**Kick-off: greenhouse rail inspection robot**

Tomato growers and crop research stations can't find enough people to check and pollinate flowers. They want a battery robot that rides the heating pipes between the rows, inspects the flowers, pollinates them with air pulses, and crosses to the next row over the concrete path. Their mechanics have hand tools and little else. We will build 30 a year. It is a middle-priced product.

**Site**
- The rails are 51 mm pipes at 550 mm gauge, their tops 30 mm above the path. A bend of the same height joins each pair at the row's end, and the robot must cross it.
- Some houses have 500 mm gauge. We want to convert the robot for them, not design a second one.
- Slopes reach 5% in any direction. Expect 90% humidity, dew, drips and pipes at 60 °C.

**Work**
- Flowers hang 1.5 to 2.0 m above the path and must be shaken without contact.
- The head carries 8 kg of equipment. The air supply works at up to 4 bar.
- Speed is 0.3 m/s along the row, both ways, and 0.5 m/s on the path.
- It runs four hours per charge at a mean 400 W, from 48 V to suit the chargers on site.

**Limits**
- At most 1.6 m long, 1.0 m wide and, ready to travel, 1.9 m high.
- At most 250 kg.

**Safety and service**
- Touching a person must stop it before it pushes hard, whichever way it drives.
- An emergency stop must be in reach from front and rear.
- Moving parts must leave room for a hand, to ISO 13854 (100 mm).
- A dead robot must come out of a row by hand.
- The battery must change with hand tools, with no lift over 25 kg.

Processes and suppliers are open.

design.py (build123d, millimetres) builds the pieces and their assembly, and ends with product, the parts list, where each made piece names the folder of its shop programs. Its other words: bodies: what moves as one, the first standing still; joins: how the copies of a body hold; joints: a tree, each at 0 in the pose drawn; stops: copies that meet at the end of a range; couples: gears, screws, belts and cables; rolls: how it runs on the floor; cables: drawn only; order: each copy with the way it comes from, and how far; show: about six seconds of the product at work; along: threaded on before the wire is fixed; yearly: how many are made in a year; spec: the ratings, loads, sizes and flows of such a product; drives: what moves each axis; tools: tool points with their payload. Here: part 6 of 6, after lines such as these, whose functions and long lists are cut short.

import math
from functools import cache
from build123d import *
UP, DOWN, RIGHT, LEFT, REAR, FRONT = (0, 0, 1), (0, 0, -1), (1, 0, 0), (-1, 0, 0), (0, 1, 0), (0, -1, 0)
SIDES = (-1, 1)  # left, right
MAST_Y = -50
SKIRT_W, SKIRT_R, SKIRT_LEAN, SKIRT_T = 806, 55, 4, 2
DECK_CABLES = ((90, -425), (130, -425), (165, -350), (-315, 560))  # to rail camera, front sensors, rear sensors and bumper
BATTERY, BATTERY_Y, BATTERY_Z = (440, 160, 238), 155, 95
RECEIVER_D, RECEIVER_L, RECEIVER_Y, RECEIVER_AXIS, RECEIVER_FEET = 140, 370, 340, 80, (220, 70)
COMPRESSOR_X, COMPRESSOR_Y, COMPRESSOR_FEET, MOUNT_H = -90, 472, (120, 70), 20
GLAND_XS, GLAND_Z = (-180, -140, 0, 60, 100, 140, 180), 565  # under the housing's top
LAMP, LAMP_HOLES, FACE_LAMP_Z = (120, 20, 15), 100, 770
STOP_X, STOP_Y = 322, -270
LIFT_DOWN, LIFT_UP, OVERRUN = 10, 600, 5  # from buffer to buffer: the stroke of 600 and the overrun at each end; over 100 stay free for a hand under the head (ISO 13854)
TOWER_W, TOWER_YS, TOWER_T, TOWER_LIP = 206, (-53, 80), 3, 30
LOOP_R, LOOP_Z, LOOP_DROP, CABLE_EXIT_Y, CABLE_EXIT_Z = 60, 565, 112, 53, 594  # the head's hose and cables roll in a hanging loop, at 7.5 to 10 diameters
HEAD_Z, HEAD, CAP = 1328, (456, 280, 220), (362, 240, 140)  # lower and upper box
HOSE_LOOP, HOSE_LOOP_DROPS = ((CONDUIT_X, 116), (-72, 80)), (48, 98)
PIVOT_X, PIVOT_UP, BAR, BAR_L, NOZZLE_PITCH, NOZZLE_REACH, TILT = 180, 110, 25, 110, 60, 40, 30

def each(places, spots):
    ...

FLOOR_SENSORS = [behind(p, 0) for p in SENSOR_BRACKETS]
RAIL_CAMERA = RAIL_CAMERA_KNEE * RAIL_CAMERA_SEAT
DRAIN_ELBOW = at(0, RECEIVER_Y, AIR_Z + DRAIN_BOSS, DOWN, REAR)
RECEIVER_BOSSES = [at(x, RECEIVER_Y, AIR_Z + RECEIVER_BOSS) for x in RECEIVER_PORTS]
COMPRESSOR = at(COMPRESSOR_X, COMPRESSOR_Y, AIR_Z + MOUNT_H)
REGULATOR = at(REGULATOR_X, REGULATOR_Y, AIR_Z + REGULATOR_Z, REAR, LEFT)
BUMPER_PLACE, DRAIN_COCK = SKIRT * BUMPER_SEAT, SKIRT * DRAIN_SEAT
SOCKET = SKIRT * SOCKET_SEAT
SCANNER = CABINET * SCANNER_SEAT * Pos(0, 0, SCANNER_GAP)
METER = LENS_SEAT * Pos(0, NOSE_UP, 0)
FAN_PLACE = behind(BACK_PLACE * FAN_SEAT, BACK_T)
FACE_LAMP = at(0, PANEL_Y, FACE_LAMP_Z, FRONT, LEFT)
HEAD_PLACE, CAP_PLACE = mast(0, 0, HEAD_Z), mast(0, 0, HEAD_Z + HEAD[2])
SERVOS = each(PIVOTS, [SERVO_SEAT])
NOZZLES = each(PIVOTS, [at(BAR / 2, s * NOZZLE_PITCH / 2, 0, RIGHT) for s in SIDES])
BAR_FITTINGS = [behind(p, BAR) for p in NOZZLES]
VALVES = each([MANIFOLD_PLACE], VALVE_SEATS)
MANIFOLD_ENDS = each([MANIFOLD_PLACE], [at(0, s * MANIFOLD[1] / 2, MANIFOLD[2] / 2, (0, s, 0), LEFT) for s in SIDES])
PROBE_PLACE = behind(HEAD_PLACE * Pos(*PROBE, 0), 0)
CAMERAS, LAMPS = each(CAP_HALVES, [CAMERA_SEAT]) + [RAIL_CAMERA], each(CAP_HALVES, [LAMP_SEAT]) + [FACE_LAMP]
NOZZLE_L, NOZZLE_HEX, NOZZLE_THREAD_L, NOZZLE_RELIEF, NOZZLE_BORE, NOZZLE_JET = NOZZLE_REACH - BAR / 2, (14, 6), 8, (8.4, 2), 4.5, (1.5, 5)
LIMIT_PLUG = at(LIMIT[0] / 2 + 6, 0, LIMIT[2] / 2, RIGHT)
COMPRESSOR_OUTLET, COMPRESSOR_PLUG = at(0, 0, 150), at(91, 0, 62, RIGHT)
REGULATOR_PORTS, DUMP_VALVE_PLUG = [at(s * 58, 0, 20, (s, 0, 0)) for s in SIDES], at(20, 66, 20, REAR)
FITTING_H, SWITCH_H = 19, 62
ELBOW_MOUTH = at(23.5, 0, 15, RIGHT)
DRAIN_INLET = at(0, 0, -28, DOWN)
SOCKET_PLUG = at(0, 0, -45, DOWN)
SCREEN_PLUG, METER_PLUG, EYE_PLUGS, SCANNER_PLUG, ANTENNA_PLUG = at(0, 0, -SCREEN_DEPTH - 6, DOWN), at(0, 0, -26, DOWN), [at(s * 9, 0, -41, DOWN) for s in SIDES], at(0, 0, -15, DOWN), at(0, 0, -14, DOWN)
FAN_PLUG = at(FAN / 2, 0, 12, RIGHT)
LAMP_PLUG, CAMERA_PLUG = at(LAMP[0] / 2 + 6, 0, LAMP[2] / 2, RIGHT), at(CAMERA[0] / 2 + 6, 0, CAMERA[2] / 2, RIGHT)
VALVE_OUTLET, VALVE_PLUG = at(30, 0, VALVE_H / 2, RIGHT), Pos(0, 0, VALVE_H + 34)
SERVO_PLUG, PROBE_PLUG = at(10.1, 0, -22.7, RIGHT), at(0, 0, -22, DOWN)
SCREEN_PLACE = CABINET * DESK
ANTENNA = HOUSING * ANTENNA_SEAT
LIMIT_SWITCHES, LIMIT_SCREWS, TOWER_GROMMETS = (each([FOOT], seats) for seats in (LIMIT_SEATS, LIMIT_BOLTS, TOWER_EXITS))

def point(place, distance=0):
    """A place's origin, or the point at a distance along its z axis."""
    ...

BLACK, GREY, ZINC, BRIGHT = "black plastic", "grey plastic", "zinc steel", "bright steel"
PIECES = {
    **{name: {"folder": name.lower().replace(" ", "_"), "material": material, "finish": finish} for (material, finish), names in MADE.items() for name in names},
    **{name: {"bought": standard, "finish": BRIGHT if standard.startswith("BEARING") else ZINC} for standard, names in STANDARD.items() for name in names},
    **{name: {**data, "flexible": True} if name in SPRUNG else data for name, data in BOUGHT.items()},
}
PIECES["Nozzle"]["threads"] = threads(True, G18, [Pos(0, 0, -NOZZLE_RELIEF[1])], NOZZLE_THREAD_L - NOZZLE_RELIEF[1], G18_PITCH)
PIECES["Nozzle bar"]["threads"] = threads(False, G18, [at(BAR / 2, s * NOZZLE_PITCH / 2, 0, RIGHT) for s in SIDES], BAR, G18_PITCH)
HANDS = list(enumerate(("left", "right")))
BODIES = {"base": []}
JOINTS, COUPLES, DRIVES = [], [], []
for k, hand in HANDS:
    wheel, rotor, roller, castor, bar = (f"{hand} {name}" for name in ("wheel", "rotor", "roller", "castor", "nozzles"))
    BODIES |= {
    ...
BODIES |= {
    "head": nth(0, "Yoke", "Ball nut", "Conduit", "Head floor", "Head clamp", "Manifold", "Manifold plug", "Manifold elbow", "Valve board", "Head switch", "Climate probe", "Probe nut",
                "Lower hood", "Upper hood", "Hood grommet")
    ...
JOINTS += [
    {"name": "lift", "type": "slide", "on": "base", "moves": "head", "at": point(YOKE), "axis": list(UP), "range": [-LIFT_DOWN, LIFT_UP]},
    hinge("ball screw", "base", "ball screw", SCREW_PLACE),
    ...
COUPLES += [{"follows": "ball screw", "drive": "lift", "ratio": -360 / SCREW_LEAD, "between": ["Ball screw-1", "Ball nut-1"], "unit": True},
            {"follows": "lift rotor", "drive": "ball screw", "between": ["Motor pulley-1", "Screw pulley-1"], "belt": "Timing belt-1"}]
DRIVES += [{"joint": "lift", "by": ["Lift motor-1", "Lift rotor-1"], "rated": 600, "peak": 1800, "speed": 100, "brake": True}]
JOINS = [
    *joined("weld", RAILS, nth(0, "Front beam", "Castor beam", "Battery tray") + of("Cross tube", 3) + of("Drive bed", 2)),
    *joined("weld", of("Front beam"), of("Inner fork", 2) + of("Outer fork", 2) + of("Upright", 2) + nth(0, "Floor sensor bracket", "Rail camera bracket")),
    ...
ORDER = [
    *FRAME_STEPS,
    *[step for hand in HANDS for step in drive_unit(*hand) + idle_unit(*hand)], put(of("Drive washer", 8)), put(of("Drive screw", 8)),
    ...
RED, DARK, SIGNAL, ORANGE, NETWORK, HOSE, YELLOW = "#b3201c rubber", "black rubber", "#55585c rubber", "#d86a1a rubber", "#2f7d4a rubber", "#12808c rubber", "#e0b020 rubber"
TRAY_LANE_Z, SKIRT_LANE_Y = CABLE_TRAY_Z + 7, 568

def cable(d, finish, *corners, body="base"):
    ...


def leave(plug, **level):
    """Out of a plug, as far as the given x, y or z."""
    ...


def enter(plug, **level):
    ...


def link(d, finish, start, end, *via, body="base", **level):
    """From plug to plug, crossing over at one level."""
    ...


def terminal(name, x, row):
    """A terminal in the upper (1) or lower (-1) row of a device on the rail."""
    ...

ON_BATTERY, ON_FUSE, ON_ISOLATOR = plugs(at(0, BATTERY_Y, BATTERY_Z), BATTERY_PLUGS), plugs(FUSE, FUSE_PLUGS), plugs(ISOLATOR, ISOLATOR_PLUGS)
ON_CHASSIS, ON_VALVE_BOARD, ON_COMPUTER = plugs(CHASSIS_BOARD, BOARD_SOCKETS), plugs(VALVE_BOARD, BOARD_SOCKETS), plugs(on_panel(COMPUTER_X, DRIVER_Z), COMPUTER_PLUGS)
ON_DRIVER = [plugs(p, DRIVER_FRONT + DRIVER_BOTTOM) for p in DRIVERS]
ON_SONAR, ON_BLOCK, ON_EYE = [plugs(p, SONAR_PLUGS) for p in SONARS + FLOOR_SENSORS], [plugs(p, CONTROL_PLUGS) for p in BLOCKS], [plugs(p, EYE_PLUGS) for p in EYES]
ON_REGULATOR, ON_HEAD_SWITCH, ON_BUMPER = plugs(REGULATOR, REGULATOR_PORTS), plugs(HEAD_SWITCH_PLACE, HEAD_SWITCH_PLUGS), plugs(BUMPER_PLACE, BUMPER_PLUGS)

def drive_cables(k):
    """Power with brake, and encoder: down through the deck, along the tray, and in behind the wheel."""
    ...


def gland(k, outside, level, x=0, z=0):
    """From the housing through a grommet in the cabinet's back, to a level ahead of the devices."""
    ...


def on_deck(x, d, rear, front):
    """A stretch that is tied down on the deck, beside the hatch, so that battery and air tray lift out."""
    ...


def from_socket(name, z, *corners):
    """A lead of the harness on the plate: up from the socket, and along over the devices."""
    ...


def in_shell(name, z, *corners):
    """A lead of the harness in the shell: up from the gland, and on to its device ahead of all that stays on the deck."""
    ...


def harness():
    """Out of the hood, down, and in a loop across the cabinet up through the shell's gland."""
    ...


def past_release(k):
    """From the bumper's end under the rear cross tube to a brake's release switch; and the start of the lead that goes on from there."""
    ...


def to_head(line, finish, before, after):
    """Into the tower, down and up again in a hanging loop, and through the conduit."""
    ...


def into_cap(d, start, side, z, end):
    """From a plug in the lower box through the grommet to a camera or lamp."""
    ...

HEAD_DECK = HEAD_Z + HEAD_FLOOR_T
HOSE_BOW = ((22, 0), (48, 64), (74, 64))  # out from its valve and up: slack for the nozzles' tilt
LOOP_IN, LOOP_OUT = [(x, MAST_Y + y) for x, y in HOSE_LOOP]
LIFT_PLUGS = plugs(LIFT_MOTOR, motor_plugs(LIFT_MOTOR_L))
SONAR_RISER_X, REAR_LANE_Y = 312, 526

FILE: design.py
CAMERA_DROP, FRONT_DROP, REAR_DROP, BUMPER_DROP = DECK_CABLES
RELEASE_LANE_YS, RELEASE_LANE_Z, RELEASE_RISER_X = (598, 515), 167, 318
(LEFT_RELEASE, FROM_LEFT_RELEASE), (RIGHT_RELEASE, FROM_RIGHT_RELEASE) = past_release(0), past_release(1)
HARNESS_LEADS = {  # diameter, colour, place in the bundle
    "scanner supply": (4, SIGNAL, (-4.2, 5.2)), "key": (4, YELLOW, (0, 5.2)), "stop": (4, YELLOW, (4.2, 5.2)), "screen": (6, DARK, (-3.1, 0)), "scanner": (6, NETWORK, (3.1, 0)),
    "meter": (4, SIGNAL, (-4.2, -5.2)), "eyes": (4, SIGNAL, (0, -5.2)), "buttons": (4, SIGNAL, (4.2, -5.2))}

# Supply rails
# 48 V, battery 50 Ah: fuse 60 A, isolator 63 A, 10 mm2 leads to the terminal block, whose blade fuses guard each branch. The charging socket goes to the battery's own fused port,
#   and the charge meter to its display port.
# 48 V switched, fuse 40 A: two contactors in series, then 6 mm2 to each of three servo drives (15 A, 45 A peak) and to the compressor relay (fuse 10 A); a black lead returns from each.
#   Wheel motors take 10 A, 30 A peak, the lift motor 5 A, 15 A peak, the compressor 6 A. Each orange cable holds three phases, earth and the 24 V 0.3 A brake; each grey one an encoder.
# 24 V 10 A converter, 2.5 mm2 to the fuse block, where each branch has its fuse: drives' logic 0.6 A (2 A), with CAN in one bus cable; chassis board 1.1 A (2 A);
#   safety relay with coils and dump valve 0.5 A (1 A); speed monitor 0.15 A (1 A); and through the safety relay's contacts the three brakes 0.9 A (2 A) and the head 1.9 A (3 A).
#   Chassis board: eight ultrasonic and two floor sensors on two RS-485 lines, fan, face lamp, eyes, three buttons, pressure switch, compressor relay, battery data, safety relay's state.
#   Valve board: four valves, two lamps, head switch with two cameras, through its 5 V 3 A converter two tilt servos, and on its 3.3 V rail the climate probe.
#   The lift drive reads both limit switches.
# 12 V 10 A converter, 2.5 mm2 to the fuse block: computer with screen 4.6 A (7.5 A); router, which feeds the rail camera over Ethernet, 0.9 A (2 A); scanner 0.6 A (1 A).
# Stop circuit, in yellow: key, three stop buttons, both brakes' release switches, the rear bumper and the speed monitor in two channels to the safety relay, with the reset.
#   Its contacts cut the drives' safe torque off inputs, the brakes' supply, the head's supply, both contactors and the dump valve: without software the spring brakes close,
#   the tilt servos stop and the air vents. The computer stays on. With a brake's lever latched open, or the harness unplugged, the relay can't be reset.
#   The speed monitor taps both wheel encoders at their drives, and opens when a wheel turns either way faster than 330 deg/s: 0.4 m/s on the rails, 0.58 on the path.
# Harness of the cabinet's shell, in a braided sleeve: key with reset, stop button, three buttons, screen, scanner's supply and network, eyes and charge meter.
#   The shell slides right off with it plugged in; the connector's lever is then in plain view.
# Air: the compressor holds the receiver at 5 to 7 bar through a braided PTFE leader, and the regulator gives the valves 2 to 4. An open nozzle takes 75 l/min at 3 bar; pulsed at the trusses,
#   all four average under 20. The receiver drains through a hose to the cock in the rear skirt. All hoses are for 8 bar at 40 C.
# Leads of 5 and 8 mm in red and black are single cores; every other cable holds its own return. CAN is spliced through to the head's cable. Plugs, ties and splices are not drawn
CABLES = [
    cable(8, RED, *leave(ON_BATTERY[0], z=424), (-20, BATTERY_Y, 424), *enter(ON_FUSE[1], x=-20)),
    cable(8, RED, *leave(ON_FUSE[0], x=-200), (-200, BATTERY_Y, 448), *enter(ON_ISOLATOR[0], y=60)),
    cable(8, RED, *leave(ON_ISOLATOR[1], y=-145), *gland(0, -145, -300), *enter(terminal("terminals", -20, -1), y=-300)),
    cable(8, DARK, *leave(ON_BATTERY[1], z=450), (-135, -145, 450), *gland(1, -145, -315, 5), *enter(terminal("terminals", 0, -1), y=-315)),
    cable(9, DARK, *leave(SOCKET * SOCKET_PLUG, x=-310), (-310, -300, TRAY_LANE_Z), (-310, BATTERY_Y - 52, TRAY_LANE_Z), (-310, BATTERY_Y - 52, 310), (-250, BATTERY_Y - 52, 310), (-250, BATTERY_Y - 52, 395), *enter(ON_BATTERY[2], z=395)),
    link(8, RED, terminal("terminals", 20, -1), terminal("contactor 1", 0, 1), y=-335),
    link(8, RED, terminal("contactor 1", 0, -1), terminal("contactor 2", 0, 1), y=-335),
    *[link(5, RED, terminal("contactor 2", x, -1), driver[0] * Pos(3, 0, 0), y=level) for x, driver, level in zip((-15, -3, 9), ON_DRIVER, (-348, -339, -330))],
    *[link(5, DARK, terminal("terminals", x, -1), driver[0] * Pos(-3, 0, 0), y=level) for x, driver, level in zip((-10, 10, 27), ON_DRIVER, (-326, -356, -326))],
    link(5, RED, terminal("contactor 2", 18, -1), terminal("compressor relay", 0, 1), y=-352), link(5, DARK, terminal("terminals", 10, 1), terminal("compressor relay", -6, 1), y=-374),
    link(6, RED, terminal("terminals", 20, 1), terminal("24 V", -12, 1), y=-358), link(6, RED, terminal("terminals", 0, 1), terminal("12 V", -8, 1), y=-379),
    link(6, RED, terminal("24 V", 10, 1), terminal("fuses", -16, 1), y=-345), link(6, RED, terminal("12 V", 0, -1), terminal("fuses", 6, 1), y=-340),
    link(5, SIGNAL, terminal("fuses", -19, -1), terminal("safety relay", 8, -1), (60, -340, 575), (0, -340, 575), y=-340), link(5, SIGNAL, terminal("fuses", -5, -1), ON_CHASSIS[4], y=-338),
    link(5, SIGNAL, terminal("fuses", -12, -1), ON_DRIVER[0][1], y=-366),
    *[link(5, SIGNAL, ON_DRIVER[k][2], ON_DRIVER[k + 1][1], y=-325) for k in (0, 1)], link(5, SIGNAL, ON_DRIVER[2][2], ON_COMPUTER[7], y=-325),
    link(6, SIGNAL, terminal("fuses", 4, -1), ON_COMPUTER[1], y=-361), link(4, SIGNAL, terminal("fuses", 12, -1), terminal("router", -12, 1), y=-325),
    link(5, SIGNAL, ON_COMPUTER[4], ON_CHASSIS[3], y=-332), link(5, NETWORK, ON_COMPUTER[0], terminal("router", -14, -1), y=-322),
    link(4, SIGNAL, ON_CHASSIS[5], terminal("compressor relay", 5, 1), y=-385), link(4, SIGNAL, ON_CHASSIS[7], terminal("safety relay", 8, 1), y=-345),

    *[link(4, YELLOW, terminal("safety relay", x, 1), terminal(name, 8, 1), y=-342) for x, name in ((-8, "contactor 1"), (-3, "contactor 2"))],
    link(5, YELLOW, terminal("safety relay", -3, -1), ON_DRIVER[2][6], y=-345), *[link(5, YELLOW, ON_DRIVER[k + 1][5], ON_DRIVER[k][6], y=-325) for k in (0, 1)],
    *[cable(4, finish, point(a), point(a, 14), point(b, 14), point(b)) for finish, k in ((SIGNAL, 0), (SIGNAL, 1), (YELLOW, 3), (YELLOW, 4)) for a, b in [(ON_BLOCK[k][0], ON_BLOCK[k + 1][1])]],
    cable(4, YELLOW, *leave(ON_BLOCK[6][0], z=505), (STOP_X, -125, 505), (-305, -125, 480), *on_deck(-305, 4, 0, 420), *enter(ON_BLOCK[7][1], y=490)),
    cable(4, YELLOW, *leave(ON_BLOCK[7][0], y=520), (*BUMPER_DROP, 420), (*BUMPER_DROP, 290), (*FROM_LEFT_RELEASE[-1][:2], 240), *FROM_LEFT_RELEASE[::-1]),
    LEFT_RELEASE, RIGHT_RELEASE,
    cable(4, YELLOW, *FROM_RIGHT_RELEASE, (*FROM_RIGHT_RELEASE[-1][:2], TRAY_LANE_Z), (RELEASE_RISER_X, -245, TRAY_LANE_Z), (RELEASE_RISER_X, REAR_DROP[1], 290),
          (REAR_DROP[0] - 5, REAR_DROP[1], 290), (REAR_DROP[0] - 5, REAR_DROP[1], 400), *enter(terminal("speed monitor", 8, -1), y=-380)),
    link(4, YELLOW, terminal("speed monitor", -8, 1), terminal("safety relay", -8, -1), y=-337),
    *[link(4, SIGNAL, ON_DRIVER[2 * k][4], terminal("speed monitor", x, -1), y=level) for k, x, level in ((0, -8, -376), (1, -3, -356))],
    link(4, SIGNAL, terminal("fuses", -10, 1), terminal("speed monitor", 6, 1), y=-349),

    harness(),
    from_socket("key", 866, *enter(terminal("safety relay", 3, 1), y=-376)), in_shell("key", 730, (205, -390, 790), *enter(ON_BLOCK[3][1], y=-335)),
    from_socket("stop", 858, (208, -262, 800), (208, -262, GLAND_Z), *gland(6, -150, -262)[::-1], (STOP_X, -150, 535), *enter(ON_BLOCK[6][1], z=535)),
    in_shell("stop", 705, *enter(ON_BLOCK[5][0], y=-425)),
    from_socket("screen", 890, (78, -380, 770), *enter(ON_COMPUTER[2], y=-380)), in_shell("screen", 735, (60, -420, 770), *enter(SCREEN_PLACE * SCREEN_PLUG, y=-375)),
    from_socket("scanner", 842, *enter(terminal("router", -5, 1), y=-346)),
    in_shell("scanner", 755, (150, -400, 790), (150, -330, 905), *enter(SCANNER * SCANNER_PLUG * Pos(3, 0, 0), z=905)),
    from_socket("scanner supply", 874, *enter(terminal("fuses", 17, 1), y=-330)),
    in_shell("scanner supply", 718, (140, -400, 775), (140, -330, 890), *enter(SCANNER * SCANNER_PLUG * Pos(-4, 0, 0), z=890)),
    from_socket("meter", 850, (95, -395, 740), *gland(4, -166, -395, -5, -4)[::-1], (125, -166, 440), *enter(ON_BATTERY[4], z=440)),
    in_shell("meter", 690, (60, -480, 690), *enter(METER * METER_PLUG, y=-480)),
    from_socket("eyes", 842, *enter(ON_CHASSIS[9], y=-262)), in_shell("eyes", 702, *enter(ON_EYE[1][1], y=-460)),
    from_socket("buttons", 834, *enter(ON_CHASSIS[10], y=-255)), in_shell("buttons", 765, (20, -425, 790), (-120, -350, 850), *enter(ON_BLOCK[0][1], y=-335)),

    *drive_cables(0), *drive_cables(1),
    *[cable(d, finish, *leave(start, z=point(end)[2]), *enter(end, y=-170)) for d, finish, start, end in zip((8, 6), (ORANGE, SIGNAL), ON_DRIVER[1][7:], LIFT_PLUGS)],
    *[cable(4, SIGNAL, *leave(switch * LIMIT_PLUG, z=CABLE_EXIT_Z + s * 40), *[(s * 4, y, CABLE_EXIT_Z + s * 4) for y in (MAST_Y + TOWER_YS[0] + 24, -125)],
            *gland(2, -165, -385 - s * 4, s * 4, s * 4), *enter(end, y=-385 - s * 4)) for s, switch, end in zip(SIDES, LIMIT_SWITCHES, ON_DRIVER[1][3:5])],

    cable(5, SIGNAL, *leave(ON_BATTERY[3], z=430), (150, -155, 430), *gland(4, -155, -360, 0, 6), *enter(ON_CHASSIS[0], y=-360)),
    cable(4, SIGNAL, *leave(RECEIVER_BOSSES[2] * Pos(0, 0, SWITCH_H), z=480), (200, 300, 480), *on_deck(284, 4, 262, 30), *gland(4, -135, -372, 5, -4), *enter(ON_CHASSIS[2], y=-372)),
    cable(4, YELLOW, *leave(REGULATOR * DUMP_VALVE_PLUG, z=500), (215, 330, 500), *on_deck(292, 4, 280, 20), (140, -130, 500), *gland(3, -130, -390, -6), *enter(terminal("safety relay", 2, -1), y=-390)),
    cable(7, DARK, *leave(COMPRESSOR * COMPRESSOR_PLUG, x=42), (42, COMPRESSOR_Y, 520), (230, 360, 520), *on_deck(302, 7, 300, 10), (140, -145, 520), *gland(3, -145, -360, 4),
          *enter(terminal("compressor relay", 0, -1), y=-360)),
    cable(4, DARK, *leave(ANTENNA * ANTENNA_PLUG, z=GLAND_Z), *gland(5, -150, -345, 6), *enter(terminal("router", 14, -1), y=-345)),
    cable(3, DARK, *leave(FAN_PLACE * FAN_PLUG, x=80), (80, -260, 860), *enter(ON_CHASSIS[6], y=-260)),
    cable(5, NETWORK, *leave(terminal("router", 5, -1), y=-400), (*CAMERA_DROP, 450), (*CAMERA_DROP, 96), *enter(RAIL_CAMERA * CAMERA_PLUG, x=CAMERA_DROP[0])),
    cable(4, SIGNAL, *leave(ON_CHASSIS[8], y=-270), (-92, -270, FACE_LAMP_Z), *enter(FACE_LAMP * LAMP_PLUG, x=-92)),
    link(4, SIGNAL, ON_EYE[1][0], ON_EYE[0][1], y=-465),

    cable(4, SIGNAL, *leave(ON_CHASSIS[11], y=-350), (*FRONT_DROP, 600), (*FRONT_DROP, 130), (FRONT_DROP[0], point(FLOOR_SENSORS[0])[1], 130), *enter(ON_SONAR[8][0], z=130)),
    cable(4, SIGNAL, *leave(ON_SONAR[8][1], z=125), (189, -SKIRT_LANE_Y, 160), (189, -SKIRT_LANE_Y, 250), (255, -SKIRT_LANE_Y, 250), *enter(ON_SONAR[3][0], y=-SKIRT_LANE_Y)),
    link(4, SIGNAL, ON_SONAR[3][1], ON_SONAR[2][1], (269, -SKIRT_LANE_Y, 285), y=-SKIRT_LANE_Y), link(4, SIGNAL, ON_SONAR[2][0], ON_SONAR[1][1], y=-SKIRT_LANE_Y),
    link(4, SIGNAL, ON_SONAR[1][0], ON_SONAR[0][1], (-255, -SKIRT_LANE_Y, 285), y=-SKIRT_LANE_Y),
    cable(4, SIGNAL, *leave(ON_CHASSIS[1], y=REAR_DROP[1]), (*REAR_DROP, 400), (*REAR_DROP, 300), (308, REAR_DROP[1], 300), (308, -235, TRAY_LANE_Z), (308, 465, TRAY_LANE_Z), (308, 465, 146),
          *enter(ON_SONAR[7][0], y=465)),
    link(4, SIGNAL, ON_SONAR[7][1], ON_SONAR[6][1], (SONAR_RISER_X, REAR_LANE_Y, 150), (SONAR_RISER_X, REAR_LANE_Y, 282), y=REAR_LANE_Y),
    link(4, SIGNAL, ON_SONAR[6][0], ON_SONAR[5][1], y=SKIRT_LANE_Y),
    link(4, SIGNAL, ON_SONAR[5][0], ON_SONAR[4][0], (-SONAR_RISER_X, REAR_LANE_Y, 282), (-SONAR_RISER_X, REAR_LANE_Y, 150), y=REAR_LANE_Y),
    cable(4, SIGNAL, *leave(ON_SONAR[4][1], y=SKIRT_LANE_Y), *enter(ON_SONAR[9][1], z=155)),

    link(8, BRIGHT, COMPRESSOR * COMPRESSOR_OUTLET, RECEIVER_BOSSES[0] * Pos(0, 0, FITTING_H), (-210, COMPRESSOR_Y, 450), (-210, RECEIVER_Y, 450), z=450),
    cable(8, HOSE, *leave(DRAIN_ELBOW * ELBOW_MOUTH, y=420), *enter(DRAIN_COCK * DRAIN_INLET, y=490)),
    cable(8, HOSE, *leave(RECEIVER_BOSSES[3] * Pos(0, 0, FITTING_H), z=440), (225, 400, 440), *enter(ON_REGULATOR[0], x=225)),

    to_head(0, HOSE, [*leave(ON_REGULATOR[1], x=22), (22, 490, 520), (-230, 400, 520), *on_deck(-290, 8, 300, 70), (-290, 10, CABLE_EXIT_Z)],
            [HEAD_DECK + 62, (*LOOP_IN, HEAD_DECK + 62), (*LOOP_IN, HEAD_Z - HOSE_LOOP_DROPS[0]), (*LOOP_OUT, HEAD_Z - HOSE_LOOP_DROPS[1]), *enter(MANIFOLD_ENDS[1] * ELBOW_MOUTH, x=LOOP_OUT[0])]),
    to_head(1, DARK, [*leave(terminal("safety relay", 5, -1), y=-400), *gland(1, -120, -400, -6)[::-1]], [HEAD_DECK + 140, *enter(ON_VALVE_BOARD[11], z=HEAD_DECK + 140)]),
    to_head(2, NETWORK, [*leave(terminal("router", -5, -1), y=-365), *gland(5, -120, -365, -5)[::-1], (-165, -120, 550)], [HEAD_DECK + 100, *enter(ON_HEAD_SWITCH[0], z=HEAD_DECK + 100)]),

    *[cable(6, HOSE, point(valve), *[point(valve * Pos(0, up, out)) for out, up in HOSE_BOW], point(fitting, 26), point(fitting), body="head")
      for valve, fitting in zip(each(VALVES, [VALVE_OUTLET]), each(BAR_FITTINGS, [Pos(0, 0, FITTING_H)]))],
    *[link(3, SIGNAL, ON_VALVE_BOARD[n], VALVES[k] * VALVE_PLUG, body="head", z=HEAD_DECK + z) for n, k, z in ((7, 0, 135), (8, 1, 122), (9, 2, 117), (10, 3, 128))],
    *[link(3, SIGNAL, ON_VALVE_BOARD[n], SERVOS[k] * SERVO_PLUG, body="head", z=HEAD_DECK + 155) for n, k in ((1, 0), (4, 1))],
    link(3, SIGNAL, ON_VALVE_BOARD[3], PROBE_PLACE * PROBE_PLUG, body="head", z=HEAD_DECK + 45), link(4, SIGNAL, ON_VALVE_BOARD[2], ON_HEAD_SWITCH[1], body="head", z=HEAD_DECK + 165),
    *[into_cap(4, ON_VALVE_BOARD[n], s, HEAD_DECK + 178, LAMPS[k] * LAMP_PLUG) for k, (s, n) in enumerate(zip(SIDES, (0, 5)))],
    *[into_cap(5, ON_HEAD_SWITCH[2 + k], s, HEAD_DECK + 186 + 5 * s, CAMERAS[k] * CAMERA_PLUG) for k, s in enumerate(SIDES)],
]
for nozzle_hose, hand in zip([c for c in CABLES if c["d"] == 6 and c["finish"] == HOSE], ("left", "left", "right", "right")):
    for mark in nozzle_hose["through"][-2:]:
        mark[0] = f"{hand} nozzles"

product = {
    "name": "Greenhouse pipe-rail inspection and pollination robot",
    "yearly": 30,
    "pieces": PIECES,
    "bodies": BODIES,
    "joins": JOINS,
    "joints": JOINTS,
    "stops": [{"joint": "lift", "at": -LIFT_DOWN, "between": ["Yoke-1", "Lower buffer-1"]}, {"joint": "lift", "at": LIFT_UP, "between": ["Yoke-1", "Upper buffer-1"]}],
    "couples": COUPLES,
    "drives": DRIVES,
    "tools": [{"on": "Head floor-1", "at": point(HEAD_PLACE, PIVOT_UP), "payload_kg": 8}],
    "rolls": {"along": list(FRONT), "wheels": [[f"{hand} {joint}", f"{tyre_name}-{k + 1}"] for joint, tyre_name in (("wheel", "Floor tyre"), ("castor wheel", "Castor wheel")) for k, hand in HANDS]},
    "cables": CABLES,
    "order": ORDER,
    "show": [{"move": {"roll": 350}, "seconds": 1.2},
             {"move": {"lift": LIFT_UP - OVERRUN, "left nozzles": TILT, "right nozzles": TILT}, "seconds": 1.5},
             {"move": {"left nozzles": -TILT, "right nozzles": -TILT}, "seconds": 0.8},
             {"move": {"roll": 600, "lift": OVERRUN - LIFT_DOWN, "left nozzles": TILT, "right nozzles": TILT}, "seconds": 1.5},
             {"move": {"roll": 0, "lift": 0, "left nozzles": 0, "right nozzles": 0}, "seconds": 2, "steady": True}],
    "spec": {"grams": 185000,
             "size": [SKIRT_W, None, HEAD_Z + HEAD[2] + CAP[2]], "volts": 48, "watts": 400, "run_hours": 4,
             "flows": [{"of": "air", "bar": 4, "in": point(MANIFOLD_ENDS[1] * ELBOW_MOUTH, -3), "out": point(VALVES[3] * VALVE_OUTLET, -3), "bore": 3},
                       {"of": "air", "bar": 4, "in": point(BAR_FITTINGS[3], FITTING_H - 3), "out": point(NOZZLES[3], NOZZLE_L - 1), "bore": NOZZLE_JET[0]}]},
}
